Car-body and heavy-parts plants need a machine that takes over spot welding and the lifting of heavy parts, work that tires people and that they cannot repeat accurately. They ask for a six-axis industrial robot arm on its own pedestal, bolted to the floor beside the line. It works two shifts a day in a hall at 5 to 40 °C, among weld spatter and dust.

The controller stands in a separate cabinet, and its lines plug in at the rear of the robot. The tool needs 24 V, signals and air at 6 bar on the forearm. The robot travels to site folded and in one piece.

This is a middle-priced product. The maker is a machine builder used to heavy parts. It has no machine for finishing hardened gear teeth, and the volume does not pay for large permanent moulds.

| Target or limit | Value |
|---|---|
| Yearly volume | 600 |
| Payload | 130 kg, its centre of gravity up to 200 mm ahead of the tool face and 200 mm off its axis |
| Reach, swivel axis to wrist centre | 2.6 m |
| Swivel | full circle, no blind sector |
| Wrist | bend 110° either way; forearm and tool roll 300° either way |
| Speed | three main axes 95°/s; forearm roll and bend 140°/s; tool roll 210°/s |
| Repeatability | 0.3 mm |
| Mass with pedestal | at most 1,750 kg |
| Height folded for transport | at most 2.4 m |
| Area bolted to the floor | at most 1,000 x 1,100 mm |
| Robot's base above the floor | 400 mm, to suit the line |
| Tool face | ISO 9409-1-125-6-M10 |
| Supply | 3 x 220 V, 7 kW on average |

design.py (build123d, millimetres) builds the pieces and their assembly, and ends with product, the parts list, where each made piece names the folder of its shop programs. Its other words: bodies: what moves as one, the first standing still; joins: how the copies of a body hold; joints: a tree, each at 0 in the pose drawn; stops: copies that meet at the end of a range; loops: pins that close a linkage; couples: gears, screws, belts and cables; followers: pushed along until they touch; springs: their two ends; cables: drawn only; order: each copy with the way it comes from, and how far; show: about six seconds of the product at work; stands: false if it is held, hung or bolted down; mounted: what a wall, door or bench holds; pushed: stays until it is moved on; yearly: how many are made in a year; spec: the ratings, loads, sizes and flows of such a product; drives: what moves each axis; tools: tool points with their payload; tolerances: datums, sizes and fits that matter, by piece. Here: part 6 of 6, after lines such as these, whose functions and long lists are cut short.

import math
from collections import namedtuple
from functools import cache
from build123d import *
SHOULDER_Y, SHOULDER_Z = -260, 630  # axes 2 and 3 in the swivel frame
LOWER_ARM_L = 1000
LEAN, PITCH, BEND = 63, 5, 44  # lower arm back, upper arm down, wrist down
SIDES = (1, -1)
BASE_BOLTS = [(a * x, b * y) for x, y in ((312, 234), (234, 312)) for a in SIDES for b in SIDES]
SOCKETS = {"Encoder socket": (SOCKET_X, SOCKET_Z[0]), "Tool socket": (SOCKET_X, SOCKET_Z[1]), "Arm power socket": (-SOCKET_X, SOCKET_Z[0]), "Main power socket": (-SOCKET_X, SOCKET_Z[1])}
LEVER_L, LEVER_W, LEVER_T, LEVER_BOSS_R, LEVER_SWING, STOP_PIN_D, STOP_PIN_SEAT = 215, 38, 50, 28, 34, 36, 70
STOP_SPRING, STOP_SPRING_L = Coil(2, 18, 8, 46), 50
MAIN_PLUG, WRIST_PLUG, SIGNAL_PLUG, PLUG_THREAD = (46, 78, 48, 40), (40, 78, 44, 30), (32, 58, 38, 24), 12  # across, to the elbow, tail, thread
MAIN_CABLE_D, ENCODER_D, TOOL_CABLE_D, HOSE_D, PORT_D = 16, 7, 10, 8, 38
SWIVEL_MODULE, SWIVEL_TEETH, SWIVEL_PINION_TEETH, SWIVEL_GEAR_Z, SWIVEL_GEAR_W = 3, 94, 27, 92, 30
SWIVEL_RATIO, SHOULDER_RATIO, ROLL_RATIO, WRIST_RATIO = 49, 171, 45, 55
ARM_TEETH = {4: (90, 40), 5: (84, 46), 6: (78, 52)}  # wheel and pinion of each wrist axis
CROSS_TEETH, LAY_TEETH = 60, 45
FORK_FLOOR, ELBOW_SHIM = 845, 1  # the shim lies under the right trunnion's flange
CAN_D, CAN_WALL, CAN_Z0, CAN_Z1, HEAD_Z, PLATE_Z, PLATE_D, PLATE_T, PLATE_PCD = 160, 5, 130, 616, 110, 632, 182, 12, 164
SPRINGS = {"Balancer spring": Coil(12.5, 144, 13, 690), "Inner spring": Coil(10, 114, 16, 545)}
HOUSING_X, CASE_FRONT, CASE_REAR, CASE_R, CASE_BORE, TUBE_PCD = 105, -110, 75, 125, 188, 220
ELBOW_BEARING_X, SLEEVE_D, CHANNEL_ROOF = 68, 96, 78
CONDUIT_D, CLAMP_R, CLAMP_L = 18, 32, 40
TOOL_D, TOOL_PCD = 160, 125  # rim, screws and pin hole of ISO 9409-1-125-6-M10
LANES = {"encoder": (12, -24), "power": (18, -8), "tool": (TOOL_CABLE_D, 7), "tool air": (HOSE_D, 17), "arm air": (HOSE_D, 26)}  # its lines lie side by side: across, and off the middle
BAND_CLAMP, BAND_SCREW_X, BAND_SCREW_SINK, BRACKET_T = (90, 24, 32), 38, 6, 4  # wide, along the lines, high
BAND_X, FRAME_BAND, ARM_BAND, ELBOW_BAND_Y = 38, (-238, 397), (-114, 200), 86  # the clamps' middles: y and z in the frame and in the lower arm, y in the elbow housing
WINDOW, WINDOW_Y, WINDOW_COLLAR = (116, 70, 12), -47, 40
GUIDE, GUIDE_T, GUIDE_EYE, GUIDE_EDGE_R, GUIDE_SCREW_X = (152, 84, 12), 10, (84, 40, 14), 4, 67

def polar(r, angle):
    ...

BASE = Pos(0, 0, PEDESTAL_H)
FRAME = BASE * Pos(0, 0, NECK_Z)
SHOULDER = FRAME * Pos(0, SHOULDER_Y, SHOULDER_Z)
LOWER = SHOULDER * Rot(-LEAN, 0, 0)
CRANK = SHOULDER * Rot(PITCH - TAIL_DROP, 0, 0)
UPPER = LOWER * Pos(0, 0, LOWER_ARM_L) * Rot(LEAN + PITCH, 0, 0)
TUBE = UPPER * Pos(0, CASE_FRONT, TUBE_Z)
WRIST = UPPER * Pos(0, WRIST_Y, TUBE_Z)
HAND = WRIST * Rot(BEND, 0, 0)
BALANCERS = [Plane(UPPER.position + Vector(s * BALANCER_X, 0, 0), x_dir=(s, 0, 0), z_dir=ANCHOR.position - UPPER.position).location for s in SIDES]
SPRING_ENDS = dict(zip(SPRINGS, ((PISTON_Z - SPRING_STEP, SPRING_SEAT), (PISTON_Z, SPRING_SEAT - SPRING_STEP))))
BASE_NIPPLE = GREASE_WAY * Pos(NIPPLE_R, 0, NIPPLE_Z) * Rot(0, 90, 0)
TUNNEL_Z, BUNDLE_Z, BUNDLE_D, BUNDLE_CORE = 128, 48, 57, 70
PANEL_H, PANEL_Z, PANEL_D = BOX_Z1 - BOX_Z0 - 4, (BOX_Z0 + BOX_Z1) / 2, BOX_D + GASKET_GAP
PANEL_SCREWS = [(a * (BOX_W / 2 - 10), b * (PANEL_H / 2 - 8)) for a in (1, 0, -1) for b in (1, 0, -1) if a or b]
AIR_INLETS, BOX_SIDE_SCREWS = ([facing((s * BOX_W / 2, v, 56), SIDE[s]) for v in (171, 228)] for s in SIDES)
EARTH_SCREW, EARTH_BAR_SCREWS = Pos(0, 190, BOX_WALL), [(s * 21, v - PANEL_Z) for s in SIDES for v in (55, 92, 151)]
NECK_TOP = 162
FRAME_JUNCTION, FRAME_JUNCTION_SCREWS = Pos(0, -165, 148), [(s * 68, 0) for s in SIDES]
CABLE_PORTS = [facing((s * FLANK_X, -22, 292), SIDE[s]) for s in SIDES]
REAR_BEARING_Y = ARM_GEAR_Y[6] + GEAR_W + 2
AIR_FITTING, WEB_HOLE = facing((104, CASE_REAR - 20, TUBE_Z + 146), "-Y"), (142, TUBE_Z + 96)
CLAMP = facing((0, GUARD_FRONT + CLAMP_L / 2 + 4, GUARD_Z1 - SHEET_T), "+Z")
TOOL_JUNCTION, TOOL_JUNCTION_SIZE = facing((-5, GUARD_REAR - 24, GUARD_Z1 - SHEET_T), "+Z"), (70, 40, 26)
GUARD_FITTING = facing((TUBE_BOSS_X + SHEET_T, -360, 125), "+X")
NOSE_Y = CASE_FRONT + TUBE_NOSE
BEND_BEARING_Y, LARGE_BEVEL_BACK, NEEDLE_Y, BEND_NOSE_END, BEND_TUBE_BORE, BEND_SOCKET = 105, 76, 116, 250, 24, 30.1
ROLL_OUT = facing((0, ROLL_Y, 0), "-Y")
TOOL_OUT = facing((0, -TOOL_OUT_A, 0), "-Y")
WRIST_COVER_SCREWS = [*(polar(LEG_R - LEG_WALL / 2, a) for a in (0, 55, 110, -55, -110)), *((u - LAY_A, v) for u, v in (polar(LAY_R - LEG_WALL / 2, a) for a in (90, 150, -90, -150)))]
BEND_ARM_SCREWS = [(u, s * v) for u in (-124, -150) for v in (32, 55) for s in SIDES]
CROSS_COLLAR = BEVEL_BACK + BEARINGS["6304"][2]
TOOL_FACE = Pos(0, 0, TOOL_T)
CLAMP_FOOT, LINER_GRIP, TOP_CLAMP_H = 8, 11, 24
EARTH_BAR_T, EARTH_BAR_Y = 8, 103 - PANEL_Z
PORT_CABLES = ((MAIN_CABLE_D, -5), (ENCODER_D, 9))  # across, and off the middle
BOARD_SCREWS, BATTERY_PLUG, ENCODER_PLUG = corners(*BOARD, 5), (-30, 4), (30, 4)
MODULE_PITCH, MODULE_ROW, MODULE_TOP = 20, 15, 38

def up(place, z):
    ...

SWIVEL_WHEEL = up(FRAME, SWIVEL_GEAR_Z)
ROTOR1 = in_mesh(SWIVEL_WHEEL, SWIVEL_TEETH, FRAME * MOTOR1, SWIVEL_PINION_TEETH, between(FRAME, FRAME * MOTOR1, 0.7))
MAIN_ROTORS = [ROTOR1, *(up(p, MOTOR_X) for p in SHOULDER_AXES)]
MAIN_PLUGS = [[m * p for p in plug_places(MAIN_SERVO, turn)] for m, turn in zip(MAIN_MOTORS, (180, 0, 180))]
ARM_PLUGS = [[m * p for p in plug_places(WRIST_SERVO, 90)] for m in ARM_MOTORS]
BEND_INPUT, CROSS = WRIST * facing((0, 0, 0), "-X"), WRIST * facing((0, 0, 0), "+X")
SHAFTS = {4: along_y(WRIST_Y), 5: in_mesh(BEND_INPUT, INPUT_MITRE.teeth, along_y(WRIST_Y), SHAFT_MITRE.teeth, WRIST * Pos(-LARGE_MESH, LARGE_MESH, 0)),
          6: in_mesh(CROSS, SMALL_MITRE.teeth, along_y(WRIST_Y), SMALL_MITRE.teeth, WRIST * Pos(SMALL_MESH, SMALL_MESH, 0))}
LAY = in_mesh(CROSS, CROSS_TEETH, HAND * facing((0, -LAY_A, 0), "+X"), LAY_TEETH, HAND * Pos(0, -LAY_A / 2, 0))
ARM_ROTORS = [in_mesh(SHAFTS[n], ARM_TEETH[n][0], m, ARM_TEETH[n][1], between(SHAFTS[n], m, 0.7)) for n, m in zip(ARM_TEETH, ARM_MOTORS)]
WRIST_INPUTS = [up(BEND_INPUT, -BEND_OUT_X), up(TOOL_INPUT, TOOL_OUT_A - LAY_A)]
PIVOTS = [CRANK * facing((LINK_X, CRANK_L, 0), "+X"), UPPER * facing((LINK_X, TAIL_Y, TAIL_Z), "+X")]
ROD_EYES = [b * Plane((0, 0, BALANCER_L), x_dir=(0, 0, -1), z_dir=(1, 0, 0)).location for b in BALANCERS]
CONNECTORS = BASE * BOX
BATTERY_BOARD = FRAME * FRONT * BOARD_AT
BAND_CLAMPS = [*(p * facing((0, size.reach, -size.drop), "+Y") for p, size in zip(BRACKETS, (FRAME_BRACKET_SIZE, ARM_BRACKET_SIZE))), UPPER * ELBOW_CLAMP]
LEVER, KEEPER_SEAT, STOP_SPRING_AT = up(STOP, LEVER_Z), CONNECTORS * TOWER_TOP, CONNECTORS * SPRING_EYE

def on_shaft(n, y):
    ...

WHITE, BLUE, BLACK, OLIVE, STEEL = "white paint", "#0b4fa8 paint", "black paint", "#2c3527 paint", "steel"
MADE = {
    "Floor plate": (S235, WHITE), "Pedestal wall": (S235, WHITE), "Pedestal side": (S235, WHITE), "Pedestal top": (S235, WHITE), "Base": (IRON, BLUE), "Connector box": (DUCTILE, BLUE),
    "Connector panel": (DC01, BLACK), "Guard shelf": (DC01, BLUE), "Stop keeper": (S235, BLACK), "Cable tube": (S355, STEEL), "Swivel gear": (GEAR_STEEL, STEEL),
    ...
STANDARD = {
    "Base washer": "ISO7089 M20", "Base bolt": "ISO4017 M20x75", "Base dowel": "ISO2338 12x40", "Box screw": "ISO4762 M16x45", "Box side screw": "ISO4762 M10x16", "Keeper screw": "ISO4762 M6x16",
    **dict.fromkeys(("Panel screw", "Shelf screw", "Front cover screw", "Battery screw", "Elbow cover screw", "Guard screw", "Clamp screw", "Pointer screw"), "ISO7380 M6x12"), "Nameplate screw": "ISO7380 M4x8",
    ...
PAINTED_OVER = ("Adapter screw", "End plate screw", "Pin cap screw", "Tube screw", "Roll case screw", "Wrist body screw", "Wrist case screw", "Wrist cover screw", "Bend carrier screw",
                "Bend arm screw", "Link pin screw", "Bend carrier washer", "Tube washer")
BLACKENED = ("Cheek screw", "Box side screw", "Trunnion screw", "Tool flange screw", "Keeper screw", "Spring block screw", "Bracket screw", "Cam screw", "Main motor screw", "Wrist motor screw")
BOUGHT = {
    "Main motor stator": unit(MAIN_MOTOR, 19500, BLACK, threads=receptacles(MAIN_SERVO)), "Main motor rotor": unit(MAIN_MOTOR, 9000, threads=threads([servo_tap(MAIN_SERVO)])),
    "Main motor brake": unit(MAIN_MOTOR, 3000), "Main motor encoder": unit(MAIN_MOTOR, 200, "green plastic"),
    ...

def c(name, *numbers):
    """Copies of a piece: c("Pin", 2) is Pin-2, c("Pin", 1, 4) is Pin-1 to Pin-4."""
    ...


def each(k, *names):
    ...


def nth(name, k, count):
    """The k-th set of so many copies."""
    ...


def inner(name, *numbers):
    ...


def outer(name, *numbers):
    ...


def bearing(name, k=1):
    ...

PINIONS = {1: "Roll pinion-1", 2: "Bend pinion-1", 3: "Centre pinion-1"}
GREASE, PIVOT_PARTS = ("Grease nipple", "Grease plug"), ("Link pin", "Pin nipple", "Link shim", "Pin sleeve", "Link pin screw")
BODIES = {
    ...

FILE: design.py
    "wrist body": [*each(1, "Wrist body", "Roll reducer carrier", "Roll seal", "Wrist reducer case", "Wrist O-ring", "Circlip", "Small dowel", "Seal sleeve"), *c("Wrist body screw", 1, 12), *nth("Wrist case screw", 1, 12),
                   *c("Wrist body washer", 1, 12), "Dowel-7", *each(5, *GREASE), *outer("Drive shaft bearing", 2, 3), *outer("Cross shaft bearing", 1, 2), *inner("Bend support bearing")],
    "bend input": [*each(1, "Wrist reducer input", "Input key", "Bend input bevel gear", "Gear shim"), "Large set screw-2"],
    "cross shaft": [*each(1, "Cross shaft", "Cross gear", "Gear circlip"), *each(2, "Small bevel gear", "Set screw"), "Gear shim-3", *c("Cross shaft key", 1, 2), *inner("Cross shaft bearing", 1, 2)],
    "bend housing": [*each(1, "Bend housing", "Wrist reducer carrier", "Wrist cover", "Bend arm", "Support circlip", "Support seal"), *each(2, "Wrist reducer case", "Wrist O-ring", "Circlip"), *nth("Wrist case screw", 2, 12),
                     *each(6, *GREASE), *each(7, *GREASE), *c("Small dowel", 2, 3), *c("Bend carrier washer", 1, 12), *c("Bend arm washer", 1, len(BEND_ARM_SCREWS)),
                     *c("Wrist cover screw", 1, len(WRIST_COVER_SCREWS)), *c("Bend carrier screw", 1, 12), *c("Bend arm screw", 1, len(BEND_ARM_SCREWS)), *c("Dowel", 2, 3), *outer("Cross shaft bearing", 3, 4), *outer("Bend support bearing")],
    "lay shaft": [*each(2, "Cross shaft", "Gear circlip"), "Lay gear-1", "Lay bevel gear-1", "Set screw-3", "Gear shim-4", *c("Cross shaft key", 3, 4), *inner("Cross shaft bearing", 3, 4)],
    "flange input": [*each(2, "Wrist reducer input", "Input key", "Lay bevel gear"), "Set screw-4", "Gear shim-5"],
    "flange": ["Tool flange-1", "Wrist reducer carrier-2", "Small dowel-4", *c("Tool flange screw", 1, 12)]}


def joined(how, host, *copies):
    return [[copy, host, how] for group in copies for copy in ([group] if isinstance(group, str) else group)]


JOINS = [
    *(j for plate in ("Floor plate-1", "Pedestal top-1") for j in joined("weld", plate, each(1, "Pedestal wall", "Pedestal side"))), *joined("weld", "Pedestal wall-1", "Pedestal side-1"),  # MIG
    *(j for k in (1, 2) for j in (*joined("weld", f"Can head-{k}", each(k, "Can lug", "Can tube")), *joined("weld", f"Can tube-{k}", f"Can ring-{k}"))),
    *joined("weld", "Roll tube-1", c("Roll stub", 1, 2)), *joined("weld", "Bend tube-1", each(1, "Bend nose", "Bend tail")),  # TIG
    *joined("press", "Swivel reducer carrier-1", "Cable tube-1"), *joined("press", "Swivel frame-1", "Cable tube seal-1", c("Anchor pin", 1, 2)),
    *joined("press", "Swivel gear-1", inner("Swivel gear bearing")), *joined("press", "Connector box-1", "Stop pin-1"), *joined("press", "Base-1", "Dowel-4", c("Box dowel", 1, 2)),
    *joined("press", "Lower arm-1", "Dowel-5"), *joined("press", "Crank-1", inner("Crank bearing"), "Link pin-1", "Dowel-6"), *joined("press", "Link-1", outer("Link bearing", 1, 4), c("Link seal", 1, 4)),
    *joined("press", "Elbow housing-1", outer("Elbow bearing", 1, 2), c("Elbow seal", 1, 2), "Cable sleeve-1", "Link pin-2", "Dowel-1"),
    *(j for k in (1, 2) for j in (*joined("press", f"Motor adapter-{k}", f"Input seal-{k}"),
                                  *joined("press", f"Can lug-{k}", f"Bush-{k}"), *joined("press", f"Rod eye-{k}", f"Bush-{k + 2}"),
                                  *joined("press", f"End plate-{k}", f"Bush-{k + 4}"), *joined("press", f"Cross shaft-{k}", inner("Cross shaft bearing", 2 * k - 1, 2 * k)))),
    *joined("press", "Arm tube-1", outer("Drive shaft bearing", 1), "Roll shaft seal-1"), *joined("press", "Roll stub-2", inner("Drive shaft bearing", 1), "Bend shaft seal-1"),
    *joined("press", "Bend tail-1", inner("Bend shaft bearing"), "Centre shaft seal-1"), *joined("press", "Bend wheel-1", outer("Centre shaft bearing", 1)),
    *joined("press", "Bend nose-1", inner("Drive shaft bearing", 2, 3), outer("Centre nose bearing"), "Needle bearing-1"),
    *joined("press", "Centre shaft-1", inner("Centre shaft bearing", 1, 2), inner("Centre nose bearing")),  # push fits on h6 shafting
    *joined("press", "Wrist body-1", outer("Drive shaft bearing", 2, 3), outer("Cross shaft bearing", 1, 2), inner("Bend support bearing"), "Seal sleeve-1", "Dowel-7", "Small dowel-1"),
    *joined("press", "Roll reducer carrier-1", "Roll seal-1"), *joined("press", "Bend arm-1", "Small dowel-3"), *joined("press", "Tool flange-1", "Small dowel-4"),
    *joined("press", "Bend housing-1", outer("Cross shaft bearing", 3, 4), outer("Bend support bearing"), "Support seal-1", c("Dowel", 2, 3), "Small dowel-2"),
    *joined("press", "Pedestal top-1", c("Base dowel", 1, 2)), *joined("clamp", "Upper harness clamp-1", "Cable liner-1"),
    *joined("press", "Swivel frame-1", c("Cable bush", 1, 2)), *joined("glue", "Elbow housing-1", "Lead grommet-1")]
# The elbow bearings' inner rings are clamped by the shaft's nut; those of the link are held under their preload between the pin's shoulder and its sleeve.
# The outer rings of the bend shaft's and the centre shaft's rear bearings have no join: they slide in H7 bores as the tube grows.
# Nor have those of the swivel gear and the crank: these bearings are pressed home on their journals, and their outer rings find their own place in H7 bores.


def way(place, axis=(0, 0, 1)):
    return tuple((place * Pos(*axis)).position - place.position)


def back(place):
    return way(place, (0, 0, -1))


def hinge(name, on, moves, place, limits=None, axis=(0, 0, 1)):
    return {"name": name, "type": "hinge", "on": on, "moves": moves, "at": tuple(place.position), "axis": way(place, axis), **({"range": limits} if limits else {})}


def spins(body, on, place):
    return hinge(body, on, body, place)


X = (1, 0, 0)
ARM_RANGE, CRANK_RANGE = [0, LEAN + 80], [-25 - PITCH, 125 - PITCH]
JOINTS = [
    hinge("axis 1", "base", "swivel frame", FRAME, [-180, 180]),
    hinge("axis 2", "swivel frame", "lower arm", SHOULDER, ARM_RANGE, X),
    # The controller keeps axis 3 less axis 2 between the lower arm's two buffers, STRETCH_STOP (-127) and FOLD_STOP (2); the castings stay clear for 2 degrees beyond each, which squeezes the buffer to half.
    # So the upper arm rises to its end while axis 2 is under 97, and falls to its end once axis 2 is over 118
    {**hinge("axis 3", "swivel frame", "crank", SHOULDER, CRANK_RANGE, X), "after": {"axis 2": 100}},
    {**hinge("swivel stop", "base", "stop lever", LEVER, [-LEVER_SWING, LEVER_SWING]), "holds_by": "load"},
    hinge("elbow", "lower arm", "upper arm", UPPER, None, X),
    hinge("link", "crank", "link", PIVOTS[0]),
    hinge("axis 4", "upper arm", "wrist body", WRIST * ROLL_OUT, [-360, 360]),
    hinge("axis 5", "wrist body", "bend housing", WRIST, [-125 - BEND, 125 - BEND], X),
    hinge("axis 6", "bend housing", "flange", HAND * TOOL_OUT, [-360, 360]),
    *(j for k, b in enumerate(BALANCERS, 1) for j in (hinge(f"balancer swing {k}", "lower arm", f"balancer can {k}", b, None, X),
                                                      {"name": f"balancer stroke {k}", "type": "slide", "on": f"balancer can {k}", "moves": f"balancer rod {k}", "at": tuple(up(b, PLATE_Z).position),
                                                       "axis": way(b), "range": [-158, 73]})),
    spins("swivel gear", "swivel frame", SWIVEL_WHEEL), *(spins(f"rotor {k}", "swivel frame", p) for k, p in enumerate(MAIN_ROTORS, 1)),
    *(spins(f"rotor {k}", "upper arm", p) for k, p in enumerate(ARM_ROTORS, 4)),
    spins("roll shaft", "upper arm", on_shaft(4, NOSE_Y)), spins("bend shaft", "wrist body", up(SHAFTS[5], BEND_BEARING_Y)), spins("centre shaft", "upper arm", on_shaft(6, REAR_BEARING_Y)),
    spins("bend input", "wrist body", WRIST_INPUTS[0]), spins("lay shaft", "bend housing", up(LAY, CROSS_COLLAR)), spins("flange input", "bend housing", WRIST_INPUTS[1]),
    spins("cross shaft", "bend housing", up(CROSS, CROSS_COLLAR))]  # its bearings sit in the wrist body, on the same axis; its turn is counted from the housing that carries the lay gear


def couple(follows, drive, ratio, *copies, **more):
    return {"follows": follows, "drive": drive, "ratio": ratio, "between": list(copies), **more}


# The wrist is a differential: motor 5 also turns with axis 4, and motor 6 with axes 4 and 5. A couple names the main driver only
COUPLES = [
    couple("swivel gear", "axis 1", SWIVEL_RATIO, "Swivel reducer input-1", "Swivel reducer carrier-1", unit=True),
    couple("rotor 1", "swivel gear", -SWIVEL_TEETH / SWIVEL_PINION_TEETH, "Swivel pinion-1", "Swivel gear-1"),
    *(couple(f"rotor {k + 1}", f"axis {k + 1}", s * SHOULDER_RATIO, *each(k, "Shoulder reducer input", "Shoulder reducer carrier"), unit=True) for k, s in zip((1, 2), SIDES)),
    couple("roll shaft", "axis 4", -ROLL_RATIO, "Roll reducer input-1", "Roll reducer carrier-1", unit=True),
    couple("bend input", "axis 5", -WRIST_RATIO, "Wrist reducer input-1", "Wrist reducer carrier-1", unit=True),
    couple("bend shaft", "bend input", -1, "Bend shaft bevel gear-1", "Bend input bevel gear-1"),
    couple("flange input", "axis 6", WRIST_RATIO, "Wrist reducer input-2", "Wrist reducer carrier-2", unit=True),
    couple("lay shaft", "flange input", -1, "Lay bevel gear-1", "Lay bevel gear-2"),
    couple("cross shaft", "lay shaft", -LAY_TEETH / CROSS_TEETH, "Cross gear-1", "Lay gear-1"),
    couple("centre shaft", "cross shaft", -1, "Small bevel gear-1", "Small bevel gear-2"),
    *(couple(f"rotor {n}", f"{name.lower()} shaft", -ARM_TEETH[n][0] / ARM_TEETH[n][1], *each(1, f"{name} pinion", f"{name} wheel")) for n, name in zip(ARM_TEETH, ("Roll", "Bend", "Centre")))]


def drive(n, size, k, ratio, efficiency, speed, **more):
    rated, peak = {"Main": (26, 75), "Wrist": (9.5, 28)}[size]
    return {"joint": f"axis {n}", "by": each(k, f"{size} motor stator", f"{size} motor rotor"), "rated": round(rated * ratio * efficiency), "peak": round(0.85 * peak * ratio * efficiency),
            "speed": speed, "brake": True, **more}


ARM_RATIOS = {n: wheel / pinion for n, (wheel, pinion) in ARM_TEETH.items()}
DRIVES = [drive(1, "Main", 1, SWIVEL_RATIO * SWIVEL_TEETH / SWIVEL_PINION_TEETH, 0.83, 105), drive(2, "Main", 2, SHOULDER_RATIO, 0.85, 105), drive(3, "Main", 3, SHOULDER_RATIO, 0.85, 105),
          drive(4, "Wrist", 1, ROLL_RATIO * ARM_RATIOS[4], 0.83, 160), drive(5, "Wrist", 2, WRIST_RATIO * ARM_RATIOS[5], 0.81, 160, **{"with": "axis 4"}),
          drive(6, "Wrist", 3, WRIST_RATIO * ARM_RATIOS[6] * LAY_TEETH / CROSS_TEETH, 0.78, 240, **{"with": "axis 5"})]  # and with axis 4


# ---------------------------------------------------------------- order of assembly
def put(copies, direction=None, travel=60, **more):
    return {"put": [copies] if isinstance(copies, str) else copies, **({"from": direction, "travel": travel} if direction else {}), **more}


def moved(copies, *path):
    return {"put": copies, "path": path}


def group(name, *steps):
    return {"group": name, "steps": list(steps)}


def keyed(copy, shaft):
    return put(copy, way(shaft, X), 15)


def screwed(copy, hub):
    return put(copy, way(hub, REAR), 20)


def stretched(copies):
    """Rings and circlips are sprung into their grooves; those in a bore are closed, not opened."""
    return put(copies, in_place="opened")


UP, DOWN, LEFT, RIGHT, REAR, AHEAD = (0, 0, 1), (0, 0, -1), X, (-1, 0, 0), (0, 1, 0), (0, -1, 0)

TUBE_REAR, TUBE_AHEAD, TOOL_WAY = way(UPPER, REAR), way(UPPER, AHEAD), way(HAND * TOOL_OUT)


def motor_steps(size, k, rotor, pinion, *holders):
    return [put(each(k, *(f"{size} motor {part}" for part in ("stator", "rotor", "brake", "encoder")))), keyed(f"{size} motor key-{k}", rotor), put(pinion, back(rotor), 70), *(put(copy, back(rotor), 90) for copy in holders)]


def plugs(k):
    return [f"Main power plug-{k}" if k <= 3 else f"Wrist power plug-{k - 3}", f"Signal plug-{k}"]


def plug_steps(k):
    return [put(plugs(k), way((MAIN_PLUGS + ARM_PLUGS)[k - 1][0]), 16)]


def shoulder_steps(k, out):
    return [group(f"shoulder reducer {k}", put(each(k, "Shoulder reducer case", "Shoulder reducer carrier")), stretched(nth("Shoulder O-ring", k, 2))),
            put(f"@shoulder reducer {k}", out, 260), put(nth("Hub screw", k, 12), out, 200),
            group(f"adapter {k}", put(f"Motor adapter-{k}"), put(f"Input seal-{k}", out, 25), put(each(k + 1, *GREASE), out, 15)),
            put(f"@adapter {k}", out, 160), put(nth("Adapter screw", k, 16), out, 140),
            group(f"motor {k + 1}", *motor_steps("Main", k + 1, MAIN_ROTORS[k], *each(k, "Shoulder reducer input", "Input gear screw"))),
            put(f"@motor {k + 1}", out, 180), put(nth("Main motor screw", k + 1, 4), out, 220), *plug_steps(k + 1)]


def balancer_steps(k, out):
    b = BALANCERS[k - 1]
    return [group(f"can {k}", put(f"Can head-{k}"), put(f"Can lug-{k}", back(b)), put(f"Can tube-{k}", way(b)), put(f"Can ring-{k}", way(b)), put(f"Bush-{k}", out),
                  group(f"rod {k}", put(f"Balancer rod-{k}"), put(f"Piston-{k}", back(b)), put(f"Piston screw-{k}", back(b), 80), stretched(f"Guide ring-{k}")), put(f"@rod {k}", way(b), 360),
                  put(each(k, *SPRINGS), way(b), 560), group(f"plate {k}", put(f"End plate-{k}"), put(f"Bush-{k + 4}", way(b))), put(f"@plate {k}", way(b), 280),
                  put(nth("End plate screw", k, 6), way(b), 40), put(f"Rod stud-{k}", way(b)), put(f"Rod eye-{k}", way(b)), put(f"Bush-{k + 2}", out)),
            put(f"@can {k}", out, 200), put(f"Anchor pin-{k}", out, 130), stretched(f"Anchor circlip-{k}"), put(f"Pin cap-{k}", out, 30), put(nth("Pin cap screw", k, 2), out, 30)]


def cartridge(k, shaft, bevel, *path):
    return [group(f"cartridge {k}", put(f"Cross shaft-{k}"), put(bearing("Cross shaft bearing", 2 * k - 1), RIGHT), put(bearing("Cross shaft bearing", 2 * k), LEFT),
                  put(f"Gear shim-{k + 2}", RIGHT, 40), keyed(nth("Cross shaft key", k, 2), shaft)), put(f"@cartridge {k}", LEFT, 120), stretched(f"Circlip-{k}"),
            group(f"bevel {k}", put(bevel), screwed(f"Set screw-{k + 1}", shaft)), moved([f"@bevel {k}"], *path)]


def wrist_reducer(k, shim, bevel, screw):
    place = WRIST_INPUTS[k - 1]
    return [group(f"wrist reducer {k}", put(each(k, "Wrist reducer case", "Wrist reducer carrier", "Wrist reducer input")), stretched(f"Wrist O-ring-{k}"), put(shim, back(place), 40),
                  keyed(f"Input key-{k}", place), put(bevel, back(place), 40), screwed(screw, place)),
            put(f"Small dowel-{k}", way(place), 25), put(f"@wrist reducer {k}", way(place), 100), put(nth("Wrist case screw", k, 12), way(place), 45)]


def bracket_group(k, name):
    place = BAND_CLAMPS[k - 1]
    return group(f"bracket {k}", put(name), put(f"Band clamp-{k}", way(place), 20), put(nth("Band clamp screw", k, 2), way(place), 50), put(nth("Band clamp nut", k, 2), back(place), 14))


def pivot_steps(k):
    return [put(f"Link pin-{k}", LEFT, 110), put(f"Pin nipple-{k}", LEFT, 15), group(f"sleeve {k}", put(f"Pin sleeve-{k}"), put(f"Link shim-{k}", LEFT, 25)), put(f"@sleeve {k}", RIGHT, 50),
            put(f"Link pin screw-{k}", RIGHT, 62)]


ORDER = [
    put("Floor plate-1"), put("Pedestal wall-1", UP), put("Pedestal side-1", RIGHT), put("Pedestal top-1", UP), put(c("Base dowel", 1, 2), UP, 30),
    group("swivel", put("Swivel frame-1"), put("Cable bush-1", LEFT, 50), put("Cable bush-2", RIGHT, 50), put("Cable tube seal-1", DOWN, 170),
          group("swivel reducer", put(each(1, "Swivel reducer case", "Swivel reducer carrier", "Swivel reducer input")), stretched("Swivel O-ring-1"), put("Cable tube-1", DOWN, 270),
                put("Swivel gear-1", UP, 90), put(c("Swivel gear screw", 1, 6), UP), put(bearing("Swivel gear bearing"), UP, 45)),
          put("@swivel reducer", DOWN, 180), put(c("Swivel case screw", 1, 16), DOWN, 110),
          group("base", put("Base-1"), put("Dowel-4", UP, 30), put(c("Box dowel", 1, 2), REAR, 40)), put("@base", DOWN, 140), put(c("Swivel carrier screw", 1, 16), DOWN, 200),
          put("Grease nipple-1", way(BASE_NIPPLE), 15), put("Grease plug-1", UP, 15),
          *(put(f"{name}-{k}", out, 25) for name in ("Dog buffer", "Dog buffer screw") for k, out in ((1, LEFT), (2, RIGHT))),
          put("Lower harness clamp-1", DOWN, 150), put(c("Harness clamp screw", 1, 2), DOWN, 150),
          group("liner", put("Upper harness clamp-1"), put("Cable liner-1", DOWN, 20)), put("@liner", UP, 290), put(c("Harness clamp screw", 3, 4), UP, 30),
          put("Frame junction-1", UP, 30), put(c("Frame junction screw", 1, 2), UP, 50)),
    put("@swivel", UP), *(moved([f"{name}-{k}" for k, (x, _) in enumerate(BASE_BOLTS, 1) if x * s > 0], (0, 0, lift), (s * 260, 0, 0)) for name, lift in (("Base washer", 40), ("Base bolt", 110)) for s in SIDES),
    group("box", put("Connector box-1"), moved(["Stop pin-1"], (0, 0, -136), (0, 100, 0)), put("Stop lever washer-1", UP, 70), put("Stop lever-1", UP, 120),
          stretched("Stop pin circlip-1"), put("Spring post-2", UP, 20)),
    put("@box", REAR, 160), put(c("Box screw", 1, 4), REAR, 170), put("Earth lug-1", REAR, 150), put("Earth screw-1", REAR, 170),
    put(c("Box side screw", 1, 2), LEFT, 30), put(c("Air fitting", 1, 2), RIGHT),
    group("panel", put("Connector panel-1"), put(each(1, *SOCKETS), REAR), put(c("Socket nut", 1, 4), AHEAD), put("Earth bar-1", AHEAD), put(c("Earth bar screw", 1, 6), REAR, 20)),
    put("Panel gasket-1", REAR, 20), put("@panel", REAR), put(c("Panel screw", 1, len(PANEL_SCREWS)), REAR, 30),
    put("Guard shelf-1", REAR, 45), put(c("Shelf screw", 1, 2), UP, 30),
    group("keeper", put("Stop keeper-1"), put("Spring block-1", DOWN, 20), put(c("Spring block screw", 1, 2), UP, 30), put("Spring post-1", AHEAD, 20), put("Stop spring-1", AHEAD, 20)),
    put("@keeper", UP, 60), put(c("Keeper screw", 1, 4), UP, 30), put("Swivel pointer-1", UP, 30), put(c("Pointer screw", 1, 2), UP, 30),
    group("motor 1", *motor_steps("Main", 1, ROTOR1, *each(1, "Swivel pinion", "Pinion washer", "Pinion screw"))),
    moved(["@motor 1"], (0, 0, 68), (0, 45, 0), (0, 0, 54), (0, 380, 0)), put(nth("Main motor screw", 1, 4), UP, 720),
    *(moved([plug], (0, -16, 0), (-120, 0, 0), (0, 0, 620)) for plug in plugs(1)),
    put("Buffer-1", UP, 25), put("Stop block-1", UP, 40), put(c("Stop block sleeve", 1, 2), UP, 40), put(c("Stop block washer", 1, 2), UP, 30), put(c("Stop block screw", 1, 2), UP, 50),
    bracket_group(1, "Frame bracket-1"), put("@bracket 1", UP, 120), put(c("Bracket screw", 1, 3), UP, 30),
    put(nth("Cheek screw", 1, 2), LEFT, 40), put(nth("Cheek screw", 2, 2), RIGHT, 40),
    group("link", put("Link-1"), *(s for k, out in enumerate((LEFT, RIGHT, LEFT, RIGHT), 1) for s in (put(bearing("Link bearing", k), out, 40), put(f"Link seal-{k}", out, 20)))),
    group("arms", put("Lower arm-1"), put("Dowel-5", LEFT, 40), put(c("Buffer", 2, 3), way(LOWER, REAR), 25),
          bracket_group(2, "Arm bracket-1"), moved(["@bracket 2"], way(LOWER, (-BAND_X, 82, 0)), way(LOWER, (0, 0, 720))), put(c("Bracket screw", 4, 5), back(LOWER), 30),
          put("Window guide-1", way(LOWER), 30), *(put(c(name, 1, 2), way(LOWER), 30) for name in ("Guide sleeve", "Guide washer", "Guide screw")),
          put(each(1, "Type plate", "Switch cam"), way(LOWER, REAR), 15), put(c("Type plate screw", 1, 4) + c("Ear screw", 1, 2) + c("Cam screw", 1, 2), way(LOWER, REAR), 25),
          group("crank", put("Crank-1"), put(bearing("Crank bearing"), LEFT, 30), put("Dowel-6", RIGHT, 30), put("Buffer-4", way(CRANK, DOWN), 25), put("@link", way(CRANK, REAR), 140), *pivot_steps(1)), put("@crank", RIGHT, 180)),
    put("@arms", UP, 520), *shoulder_steps(1, LEFT), *shoulder_steps(2, RIGHT),
    group("upper arm",
          group("tube", put("Arm tube-1"), put("Roll shaft seal-1", TUBE_REAR, 45),
                group("roll reducer", put(each(1, "Roll reducer case", "Roll reducer carrier", "Roll reducer input")), stretched("Roll O-ring-1"), stretched("Roll seal-1")),
                put("@roll reducer", TUBE_AHEAD, 80), put(c("Roll case screw", 1, 12), TUBE_AHEAD),
                group("roll shaft", put("Roll tube-1"), put("Roll stub-1", TUBE_AHEAD, 50), put("Roll stub-2", TUBE_REAR, 50), put(bearing("Drive shaft bearing", 1), TUBE_REAR), keyed(c("Roll shaft key", 1, 2), SHAFTS[4]),
                      put("Bend shaft seal-1", TUBE_REAR, 15)), put("@roll shaft", TUBE_REAR, 1105), stretched("Tube circlip-1"),
                put("Roll wheel-1", TUBE_REAR), screwed("Large set screw-3", SHAFTS[4]), put(bearing("Bend shaft bearing"), TUBE_REAR, 20),
                group("bend shaft", put("Bend tube-1"), put("Bend nose-1", TUBE_AHEAD, 50), put("Bend tail-1", TUBE_REAR, 50), put("Needle bearing-1", TUBE_AHEAD, 100), put("Centre shaft seal-1", TUBE_REAR, 15),
                      *(put(copies, TUBE_REAR, 1305) for copies in (bearing("Drive shaft bearing", 2), "Bearing spacer-1", bearing("Drive shaft bearing", 3))),
                      stretched("Bend shaft circlip-1"), put(bearing("Centre nose bearing"), TUBE_AHEAD, 20), put("Large gear shim-1", TUBE_AHEAD),
                      keyed("Bend shaft key-1", SHAFTS[5]), put("Bend shaft bevel gear-1", TUBE_AHEAD), screwed("Large set screw-1", SHAFTS[5])),
                put("@bend shaft", TUBE_AHEAD, 1305), keyed("Bend shaft key-2", SHAFTS[5]), put("Bend wheel-1", TUBE_REAR), screwed("Set screw-5", SHAFTS[5]), put(bearing("Centre shaft bearing", 1), TUBE_REAR, 30),
                group("centre shaft", put("Centre shaft-1"), put("Gear shim-2", TUBE_AHEAD, 40), keyed("Centre shaft key-1", SHAFTS[6]), put("Small bevel gear-1", TUBE_AHEAD, 40), screwed("Set screw-1", SHAFTS[6])),
                put("@centre shaft", TUBE_AHEAD, 1445), keyed("Centre shaft key-2", SHAFTS[6]), put("Centre wheel-1", TUBE_REAR), put(bearing("Centre shaft bearing", 2), TUBE_REAR, 30),
                put("Shaft washer-4", TUBE_REAR, 20), put("Shaft screw-4", TUBE_REAR, 30)),
          put("Elbow housing-1"), put("Cable sleeve-1", LEFT, 190), put("Elbow spacer-1", LEFT, 190),
          *(s for k, out in ((1, LEFT), (2, RIGHT)) for s in (put(bearing("Elbow bearing", k), out), put(f"Elbow seal-{k}", out, 30))),
          put("Dowel-1", TUBE_AHEAD, 30), put([*each(4, *GREASE), "Relief valve-1"], TUBE_AHEAD, 15), put("Air fitting-3", TUBE_AHEAD), put("Lead grommet-1", way(UPPER), 30),
          put("Band clamp-3", back(UPPER), 160), put(nth("Band clamp screw", 3, 2), back(UPPER), 160),
          put("Wrist junction-1", LEFT, 220), put(c("Junction screw", 1, 4), RIGHT), put("@tube", TUBE_AHEAD, 200), put(c("Tube washer", 1, 12), TUBE_AHEAD, 20), put(c("Tube screw", 1, 12), TUBE_AHEAD),
          *(s for k, pinion in PINIONS.items() for s in (group(f"motor {k + 3}", *motor_steps("Wrist", k, ARM_ROTORS[k - 1], pinion, *each(k, "Shaft washer", "Shaft screw"))),
                                                         put(f"@motor {k + 3}", TUBE_REAR, 125), put(nth("Wrist motor screw", k, 4), TUBE_REAR, 190))), *plug_steps(4), *plug_steps(5), *plug_steps(6),
          group("wrist body", put("Wrist body-1"), put("Seal sleeve-1", LEFT, 35), put("Dowel-7", TUBE_REAR, 30), put("Grease nipple-5", back(WRIST), 15), put("Grease plug-5", way(WRIST), 15),
                *cartridge(1, CROSS, "Small bevel gear-2", (-140, 0, 0))), put("@wrist body", TUBE_AHEAD, 220),
          *(moved(nth(name, k + 1, 3), way(WRIST * ROLL_OUT, (0, 0, lift)), way(WRIST * ROLL_OUT, (*polar(120, 45 + 90 * k), 0)))
            for name, lift in (("Wrist body washer", 5), ("Wrist body screw", 42)) for k in range(4)),
          *wrist_reducer(1, "Gear shim-1", "Bend input bevel gear-1", "Large set screw-2"),
          group("bend housing", put("Bend housing-1"), put("Support seal-1", LEFT), put(c("Grease nipple", 6, 7), back(HAND), 15), put(c("Grease plug", 6, 7), way(HAND), 15),
                *cartridge(2, LAY, "Lay bevel gear-1", (-23.5, 0, 0), way(HAND, (0, -120, 0))),
                *wrist_reducer(2, "Gear shim-5", "Lay bevel gear-2", "Set screw-4"), group("flange", put("Tool flange-1"), put("Small dowel-4", back(HAND * TOOL_OUT), 25)),
                put("@flange", TOOL_WAY, 30), put(c("Tool flange screw", 1, 12), TOOL_WAY, 45), put(c("Dowel", 2, 3), RIGHT, 30)),
          put("@bend housing", LEFT, 260), put(bearing("Bend support bearing"), LEFT, 70), stretched("Support circlip-1"),
          put("Cross gear-1", LEFT, 50), put("Lay gear-1", LEFT, 50), stretched(c("Gear circlip", 1, 2)),
          put("Wrist cover-1", LEFT, 20), put(c("Wrist cover screw", 1, len(WRIST_COVER_SCREWS)), LEFT, 25), group("bend arm", put("Bend arm-1"), put("Small dowel-3", LEFT, 25)),
          put("@bend arm", RIGHT, 40), put(c("Bend carrier washer", 1, 12) + c("Bend arm washer", 1, len(BEND_ARM_SCREWS)), RIGHT, 25),
          put(c("Bend carrier screw", 1, 12) + c("Bend arm screw", 1, len(BEND_ARM_SCREWS)), RIGHT)),
    put("@upper arm", UP, 300), put("Elbow trunnion-1", LEFT, 110), put("Elbow shim-1", RIGHT, 20), put("Elbow trunnion-2", RIGHT, 110), put("Elbow shaft-1", LEFT, 460), put("Elbow nut-1", RIGHT, 80),
    put(nth("Trunnion screw", 1, 6), LEFT, 45), put(nth("Trunnion screw", 2, 6), RIGHT, 45), put(each(8, *GREASE), way(LOWER, REAR), 15), *pivot_steps(2),
    *balancer_steps(1, LEFT), *balancer_steps(2, RIGHT),
    group("guard", put("Dress guard-1"), put(each(1, "Conduit clamp", "Tool junction"), back(UPPER), 120), put(c("Clamp screw", 1, 4), way(UPPER), 25), put("Air fitting-4", LEFT), put("Air fitting nut-1", RIGHT, 45)),
    put("@guard", way(UPPER), 60), put(nth("Guard screw", 1, 2), LEFT, 25), put(nth("Guard screw", 2, 2), RIGHT, 25), put("Elbow cover-1", LEFT, 20), put(c("Elbow cover screw", 1, 4), LEFT, 25),
    group("front cover", put("Front cover-1"), put("Encoder battery-1", REAR, 20), put(c("Battery screw", 1, 2), AHEAD, 25), put("Battery board-1", REAR, 20), put(c("Board screw", 1, 4), REAR, 20)),
    put("@front cover", AHEAD, 80), put(c("Front cover screw", 1, 4), AHEAD, 25),
    put("Nameplate-1", LEFT, 15), put(c("Nameplate screw", 1, 4), LEFT, 15)]


# ---------------------------------------------------------------- harness
# Rails, all from the controller's cabinet, which is left out (3 x 220 V, 30 A):
#   motors 1 to 3: a servo drive each, 3 x 200 V, 24 A rated, 70 A peak; brakes 24 V, 1.4 A each: main power socket (motors 1 and 2) and arm power socket (motor 3), frame junction and
#     main power plugs, all of 80 A; cables 4 x 6 + 2 x 1 mm2 for 90 C, which carry 28 A each in the bundle at 40 C
#   motors 4 to 6: a servo drive each, 3 x 200 V, 10 A rated, 30 A peak; brakes 24 V, 0.8 A each: arm power socket, trunk 12 x 2.5 + 6 x 0.5 mm2 to the wrist junction,
#     leads 4 x 1.5 + 2 x 0.5 mm2, wrist power plugs
#   six encoders with the motors' thermal switches: the drives' 5 V, 0.3 A each: encoder socket, 8 poles each, shielded pairs by the frame junction (1 to 3) or the wrist junction (4 to 6) to the signal plugs
#   the encoders' turn counts: battery 3.6 V, 1 mA, by the battery board and the spare pairs of the encoder socket
#   tool: 24 V, 3 A and signals from the tool socket, and air at 6 bar from the box's upper fitting, go with the wrist's harness through axes 1 to 3 to the tool junction under the dress guard;
#     air from the box's lower fitting goes the same way to the one on the elbow housing
#   earth, 6 mm2: from the main power socket to the earth bar, and on to its own screw in the box; each motor has an earth core, which also earths the link that it is bolted to
# The cabinet's two-channel stop circuit cuts the drives and the brakes' 24 V, so that the brakes close.
def via(body, place, *points):
    return [(body, (place * Pos(*p)).position) for p in points]


def cable(d, points, finish="black rubber"):
    at = [p for _, p in points]
    legs = [(b - a).normalized() for a, b in zip(at, at[1:])]
    ways = [legs[0], *((a + b).normalized() for a, b in zip(legs, legs[1:])), legs[-1]]
    return {"d": d, "finish": finish, "through": [[body, tuple(p), tuple(w)] for (body, p), w in zip(points, ways)]}


LOOP_R, LOOP_FRONT, RISE_R = 78, -85, 85
LOOP_BENDS = [(LOOP_R, 3 * LOOP_R, -1, (180, 225, 270)), (LOOP_R, LOOP_R, 1, (45, 0)), (LOOP_R, LOOP_FRONT, 1, (0, -45, -90, -135, -180))]  # middle, hand, angles


def bundled(angle, r=20):
    """From the lower clamp in a free loop round the inside of the base, and up the liner to the upper clamp, at its angle in the bundle.
    The clamps are 1080 apart along it, so that axis 1 twists it by 170 degrees a metre at most."""
    u, v = polar(r, angle)
    loop = [(x + a, y + b, BUNDLE_Z - v) for x, y, hand, angles in LOOP_BENDS for a, b in (polar(LOOP_R - hand * u, k) for k in angles)]
    rise = [(u, LOOP_FRONT + a, BUNDLE_Z + RISE_R + b) for a, b in (polar(RISE_R + v, k) for k in (-45, 0))]
    return [*via("base", BASE, (-u, 270, BUNDLE_Z - v), *loop, *rise), *via("swivel frame", FRAME, (u, v, 0), (u, v, 130), (u, v, NECK_TOP + TOP_CLAMP_H))]


def riser(socket, angle, r=20):
    (u, v), (x, z) = polar(r, angle), SOCKETS[f"{socket} socket"]
    return [*via("base", CONNECTORS, (x + 0.7 * u, z - 0.7 * v, PANEL_D - 20)), *via("base", BASE, (-0.5 * x - u, 420, 0.35 * z + 40 - v)), *bundled(angle, r)]


def from_inlet(k, *points):
    return [*via("base", CONNECTORS * AIR_INLETS[k], (0, 0, -34), (0, 0, -50)), *via("base", CONNECTORS, *points)]


def into(k, signal):
    """The straight end in the tail of a motor's plug."""
    _, rise, tail, _ = SIGNAL_PLUG if signal else MAIN_PLUG if k <= 3 else WRIST_PLUG
    return via("swivel frame" if k <= 3 else "upper arm", (MAIN_PLUGS + ARM_PLUGS)[k - 1][signal], (tail + 10, 0, rise), (tail, 0, rise))


def on_frame(*points, s=1):
    return via("swivel frame", FRAME, *((s * x, y, z) for x, y, z in points))


def on_arm(*points):
    return via("upper arm", UPPER, *points)


SLACK_BOW = [(46, -104, 267), (58, -78, 316), (62, -40, 355), (54, 2, 387), (28, 36, 420), (-10, 52, 457), (-45, 52, 500), (-66, 40, 550), (-70, 18, 602), (-58, -9, 651), (-35, -31, 699), (-12, -43, 749)]


def through_clamp(k, body, x):
    return via(body, BAND_CLAMPS[k - 1], *((x, s * BAND_CLAMP[1] / 2, BAND_CLAMP[2] / 2) for s in SIDES))


def climb(lane):
    """Clamped on the frame, in the lower arm and in the elbow housing. The 450 between the first two pass axis 2 between the hubs, and bend to a radius of 80 at least.
    The elbow winds 135 onto its sleeve and off again, which slides through the window's guide into a bow in the lower arm. The two trunks are loose cores in a braided sleeve."""
    off = LANES[lane][1]
    x, wound = BAND_X + off, (SLEEVE_D + LANES["power"][0]) / 2
    return [*on_frame((x, -40, 272), (x, -116, 298), (x, -196, 316), (x, FRAME_BAND[0] + 4, 356)), *through_clamp(1, "swivel frame", off), *on_frame((x, -246, 460), (x, SHOULDER_Y - 3, 541)),
            *via("lower arm", LOWER, (x, -30, 38), (x, -86, 105)), *through_clamp(2, "lower arm", off),
            *via("lower arm", LOWER, *((u + off, y, z) for u, y, z in SLACK_BOW), (off, WINDOW_Y, FORK_FLOOR - WINDOW_COLLAR), (off, WINDOW_Y, FORK_FLOOR + GUIDE_T), (off, -wound, LOWER_ARM_L)),
            *on_arm((off, 0, wound)), *through_clamp(3, "upper arm", off), *on_arm((off, 160, 52))]


def module(slot, row):
    """The top of an insert of the frame junction; the loom's row is 1, the leads' -1."""
    return (FRAME_JUNCTION * Pos(MODULE_PITCH * (slot - 2.5), row * MODULE_ROW, MODULE_TOP)).position


def arch(points, end):
    """On in a half circle, from the last of the points down to an end at the same height."""
    start = (FRAME.inverse() * Pos(points[-1][1])).position
    middle, r = (start + end) / 2, (end - start).length / 2
    return [*points, *on_frame(*(middle + (start - middle) * u + Vector(0, 0, r * v) for u, v in (polar(1, a) for a in (45, 90, 135, 170))), end)]


def lead(slot, *points, s=1):
    return [*on_frame(module(slot, -1), module(slot, -1) + Vector(0, 0, 15)), *on_frame(*points, s=s)]


def port(signal):
    x, y, z = CABLE_PORTS[0].position + Vector(0, PORT_CABLES[signal][1], 0)
    return [(x + along, y, z) for along in (-32, -14, 4, 12)]


def to_tool_junction(x, off):
    """Out of the notch, between motors 4 and 5, through their web and in under the hood."""
    (u, v), rear = WEB_HOLE, TOOL_JUNCTION * Pos(off, TOOL_JUNCTION_SIZE[1] / 2, -TOOL_JUNCTION_SIZE[2] / 2)
    return [*on_arm((x - 30, 300, -8), (x + 4, 390, 36), (x + 22, 426, 125), (80 + off, 424, 215), (82 + off, 360, 284), (86 + off, 200, 294), (u - 12 + off, 112, v), (u + off, CASE_REAR, v),
                    (u + off, 40, v), (u - 22 + off, -80, v + 6), (56 + off, -240, v + 28)), *via("upper arm", TUBE * rear, (0, 30, 0), (0, 0, 0))]


def from_tool_junction(u):
    return via("upper arm", TUBE * TOOL_JUNCTION * Pos(u, -TOOL_JUNCTION_SIZE[1] / 2, -TOOL_JUNCTION_SIZE[2] / 2), (0, 0, 0), (0, -6, 0))


LOOM = [(MAIN_CABLE_D, "Arm power", 182), (ENCODER_D, "Encoder", 216), (MAIN_CABLE_D, "Main power", 250), (ENCODER_D, "Encoder", 284), (ENCODER_D, "Encoder", 306), (MAIN_CABLE_D, "Main power", 340)]
CONDUIT_JOINT, EARTH_PIN = [(186, -312, 992), (184, -296, 980)], Pos(*SOCKETS["Main power socket"], PANEL_D - 20)
CABLES = [
    *(cable(d, arch(riser(socket, angle), module(slot, 1))) for slot, (d, socket, angle) in enumerate(LOOM)),
    cable(MAIN_CABLE_D, [*lead(2, (-10, -165, 280), (4, -116, 338), (50, -84, 346)), *into(1, 0)]),
    cable(ENCODER_D, [*lead(3, (3, -176, 290), (2, -118, 378), (10, -44, 424), (48, -6, 432)), *into(1, 1)]),
    *(x for k, s, slots in ((2, 1, (5, 4)), (3, -1, (0, 1))) for x in (
        cable(MAIN_CABLE_D, [*lead(slots[0], (84, -176, 262), (165, -125, 290), (230, -50, 292), *port(0), (362, -42, 330), (372, -92, 398), s=s), *into(k, 0)]),
        cable(ENCODER_D, [*lead(slots[1], (56, -176, 274), (148, -122, 302), (220, -38, 294), *port(1), (370, -24, 330), (388, -84, 410), (440, -150, 478), s=s), *into(k, 1)]))),
    cable(LANES["power"][0], [*riser("Arm power", 0, 0), *climb("power"), *on_arm((-16, 230, 36), (-52, 274, 31))]),
    cable(LANES["encoder"][0], [*riser("Encoder", 120), *climb("encoder"), *on_arm((-28, 236, 12), (-28, 308, 16), (-52, 334, 24))]),
    cable(TOOL_CABLE_D, [*riser("Tool", 84), *climb("tool"), *to_tool_junction(45, -4)]),
    cable(HOSE_D, [*from_inlet(1, (30, 190, 70), (4, 120, 44), (12, 70, -10)), *bundled(55), *climb("tool air"), *to_tool_junction(54.5, 6)], "grey rubber"),
    cable(HOSE_D, [*from_inlet(0, (36, 122, 40), (20, 74, -10)), *bundled(30), *climb("arm air"),
                   *on_arm((40, 320, 10), (60, 392, 60), (64, 402, 160), (70, 396, 270), (96, 300, 340), (104, 130, 346), (104, CASE_REAR + 14, 346))], "grey rubber"),
    cable(4, [*riser("Encoder", 10), *on_frame((44, -6, 226), (84, -80, 214), (84, -210, 206), (52, -290, 296)), *via("swivel frame", BATTERY_BOARD, (*ENCODER_PLUG, 40), (*ENCODER_PLUG, 4))]),
    cable(3, via("swivel frame", BATTERY_BOARD * Pos(*BATTERY_PLUG), (-20, 0, -5.5), (-20, 0, 14), (-10, 0, 24), (0, 0, 14), (0, 0, 4)), "red plastic"),
    *(cable(d, [*on_arm((-52, y, z), (-30, y + 6, z), (x - 6, 388, z + 22), (x, end, 125), *loop), *into(k, signal)]) for k, signal, d, y, z, x, end, loop in (
        (4, 0, 10, 322, 12, 58, 420, [(70, 452, 230), (105, 410, 340)]), (4, 1, ENCODER_D, 340, 40, 70, 388, [(100, 402, 230), (124, 378, 318)]),
        (5, 0, 10, 322, 26, 42, 402, [(26, 372, 172), (6, 300, 166)]), (5, 1, ENCODER_D, 340, 50, 50, 384, [(30, 390, 178)]),
        (6, 0, 10, 322, 40, 28, 418, [(0, 446, 240), (-90, 400, 346)]), (6, 1, ENCODER_D, 340, 56, 26, 392, [(-30, 412, 240), (-104, 384, 316)]))),
    # The tool's lead hangs from the upper arm alone. It is long enough to go forward round the wrist; without a tool, its free end is stowed in the motor's bay.
    cable(CONDUIT_D, [*from_tool_junction(-22), *via("upper arm", TUBE * CLAMP, *((0, y, -CLAMP_R) for y in (70, 30, -44, -150))), *on_arm((50, -965, 310), (120, -1042, 226), (160, -1030, 105)),
                      *via("upper arm", FRAME, *CONDUIT_JOINT)], "#8f9aa3 plastic"),
    cable(16, via("upper arm", FRAME, *CONDUIT_JOINT, (178, -244, 946), (174, -182, 882), (170, -104, 770), (158, -24, 662), (122, 32, 560), (66, 22, 472), (30, 20, 400))),
    cable(HOSE_D, [*from_tool_junction(-6), *via("upper arm", TUBE, (14, -430, 116), (48, -540, 100), (42, -630, 100), (14, -735, 108))], "grey rubber"),  # it runs on in the lead's conduit
    cable(HOSE_D, [from_tool_junction(4)[0], *via("upper arm", TUBE * GUARD_FITTING, (8, 3, -66), (0, 0, -44), (0, 0, -34))], "grey rubber"),
    cable(5, [*via("base", CONNECTORS * EARTH_PIN, (12, 0, 0)), *via("base", CONNECTORS, (-66, 146, 100), (-30, 126, 104), (-16, 122, PANEL_D - EARTH_BAR_T))], "green plastic"),
    cable(5, [*via("base", CONNECTORS, (0, 130, PANEL_D - EARTH_BAR_T), (0, 130, 90), (4, 142, 34)), *via("base", CONNECTORS * EARTH_SCREW, (0, -32, 4), (0, -22, 3.5))], "green plastic")]

product = {
    "name": "Six-axis industrial robot arm, parallel link, 130 kg, on a pedestal",
    "yearly": 600,
    "pieces": {**{name: {"folder": name.lower().replace(" ", "_"), "material": material, "finish": finish} for name, (material, finish) in MADE.items()},
               **{name: {"bought": size, **({"finish": WHITE} if name in PAINTED_OVER else {"finish": "blackened steel"} if name in BLACKENED else {})} for name, size in STANDARD.items()}, **BOUGHT},
    "bodies": BODIES, "joins": JOINS, "joints": JOINTS, "couples": COUPLES, "drives": DRIVES, "order": ORDER, "cables": CABLES,
    "loops": [{"between": ["link", "upper arm"], "at": tuple(PIVOTS[1].position), "axis": X},
              *({"between": [f"balancer rod {k}", "swivel frame"], "at": tuple(p.position), "axis": X} for k, p in enumerate(ROD_EYES, 1))],
    "stops": [{"joint": "swivel stop", "at": s * LEVER_SWING, "between": each(1, "Stop lever", "Connector box")} for s in SIDES],
    "followers": [{"joint": "swivel stop", "between": ["Stop lever-1", *c("Dog buffer", 1, 2)], "pushed": True}],  # either way, against its spring
    "tolerances": {"together": [["Bend housing", "Bend arm"], ["Base", "Connector box"], ["Base", "Pedestal top"]]},
    "springs": [*({"copy": f"{name}-{k}", "from": [f"balancer rod {k}", tuple(up(b, z0).position)], "to": [f"balancer can {k}", tuple(up(b, z1).position)]}
                  for k, b in enumerate(BALANCERS, 1) for name, (z0, z1) in SPRING_ENDS.items()),
                {"copy": "Stop spring-1", "from": ["base", tuple(STOP_SPRING_AT.position)], "to": ["stop lever", tuple(up(STOP_SPRING_AT, STOP_SPRING_L).position)]}],
    "tools": [{"on": "Tool flange-1", "at": tuple((HAND * TOOL_OUT * TOOL_FACE).position), "payload_kg": 130}],
    "stands": False, "mounted": ["Floor plate-1"],
    "show": [{"move": {"axis 2": LEAN, "axis 3": -PITCH, "axis 5": -BEND}, "seconds": 1.2}, {"move": {"axis 1": 50, "axis 2": 100, "axis 3": 20, "axis 5": 20}, "seconds": 1.2},
             {"move": {"axis 4": 60, "axis 6": 120}, "seconds": 0.8}, {"move": {"axis 1": -50, "axis 2": 70, "axis 3": -10, "axis 4": -40, "axis 5": -20, "axis 6": -60}, "seconds": 1.6},
             {"move": dict.fromkeys((f"axis {n}" for n in range(1, 7)), 0), "seconds": 1.4}],
    "spec": {"grams": 1500000, "volts": 220, "watts": 7000, "mates": [["Tool flange-1", f"PCD {TOOL_PCD}"]]}}
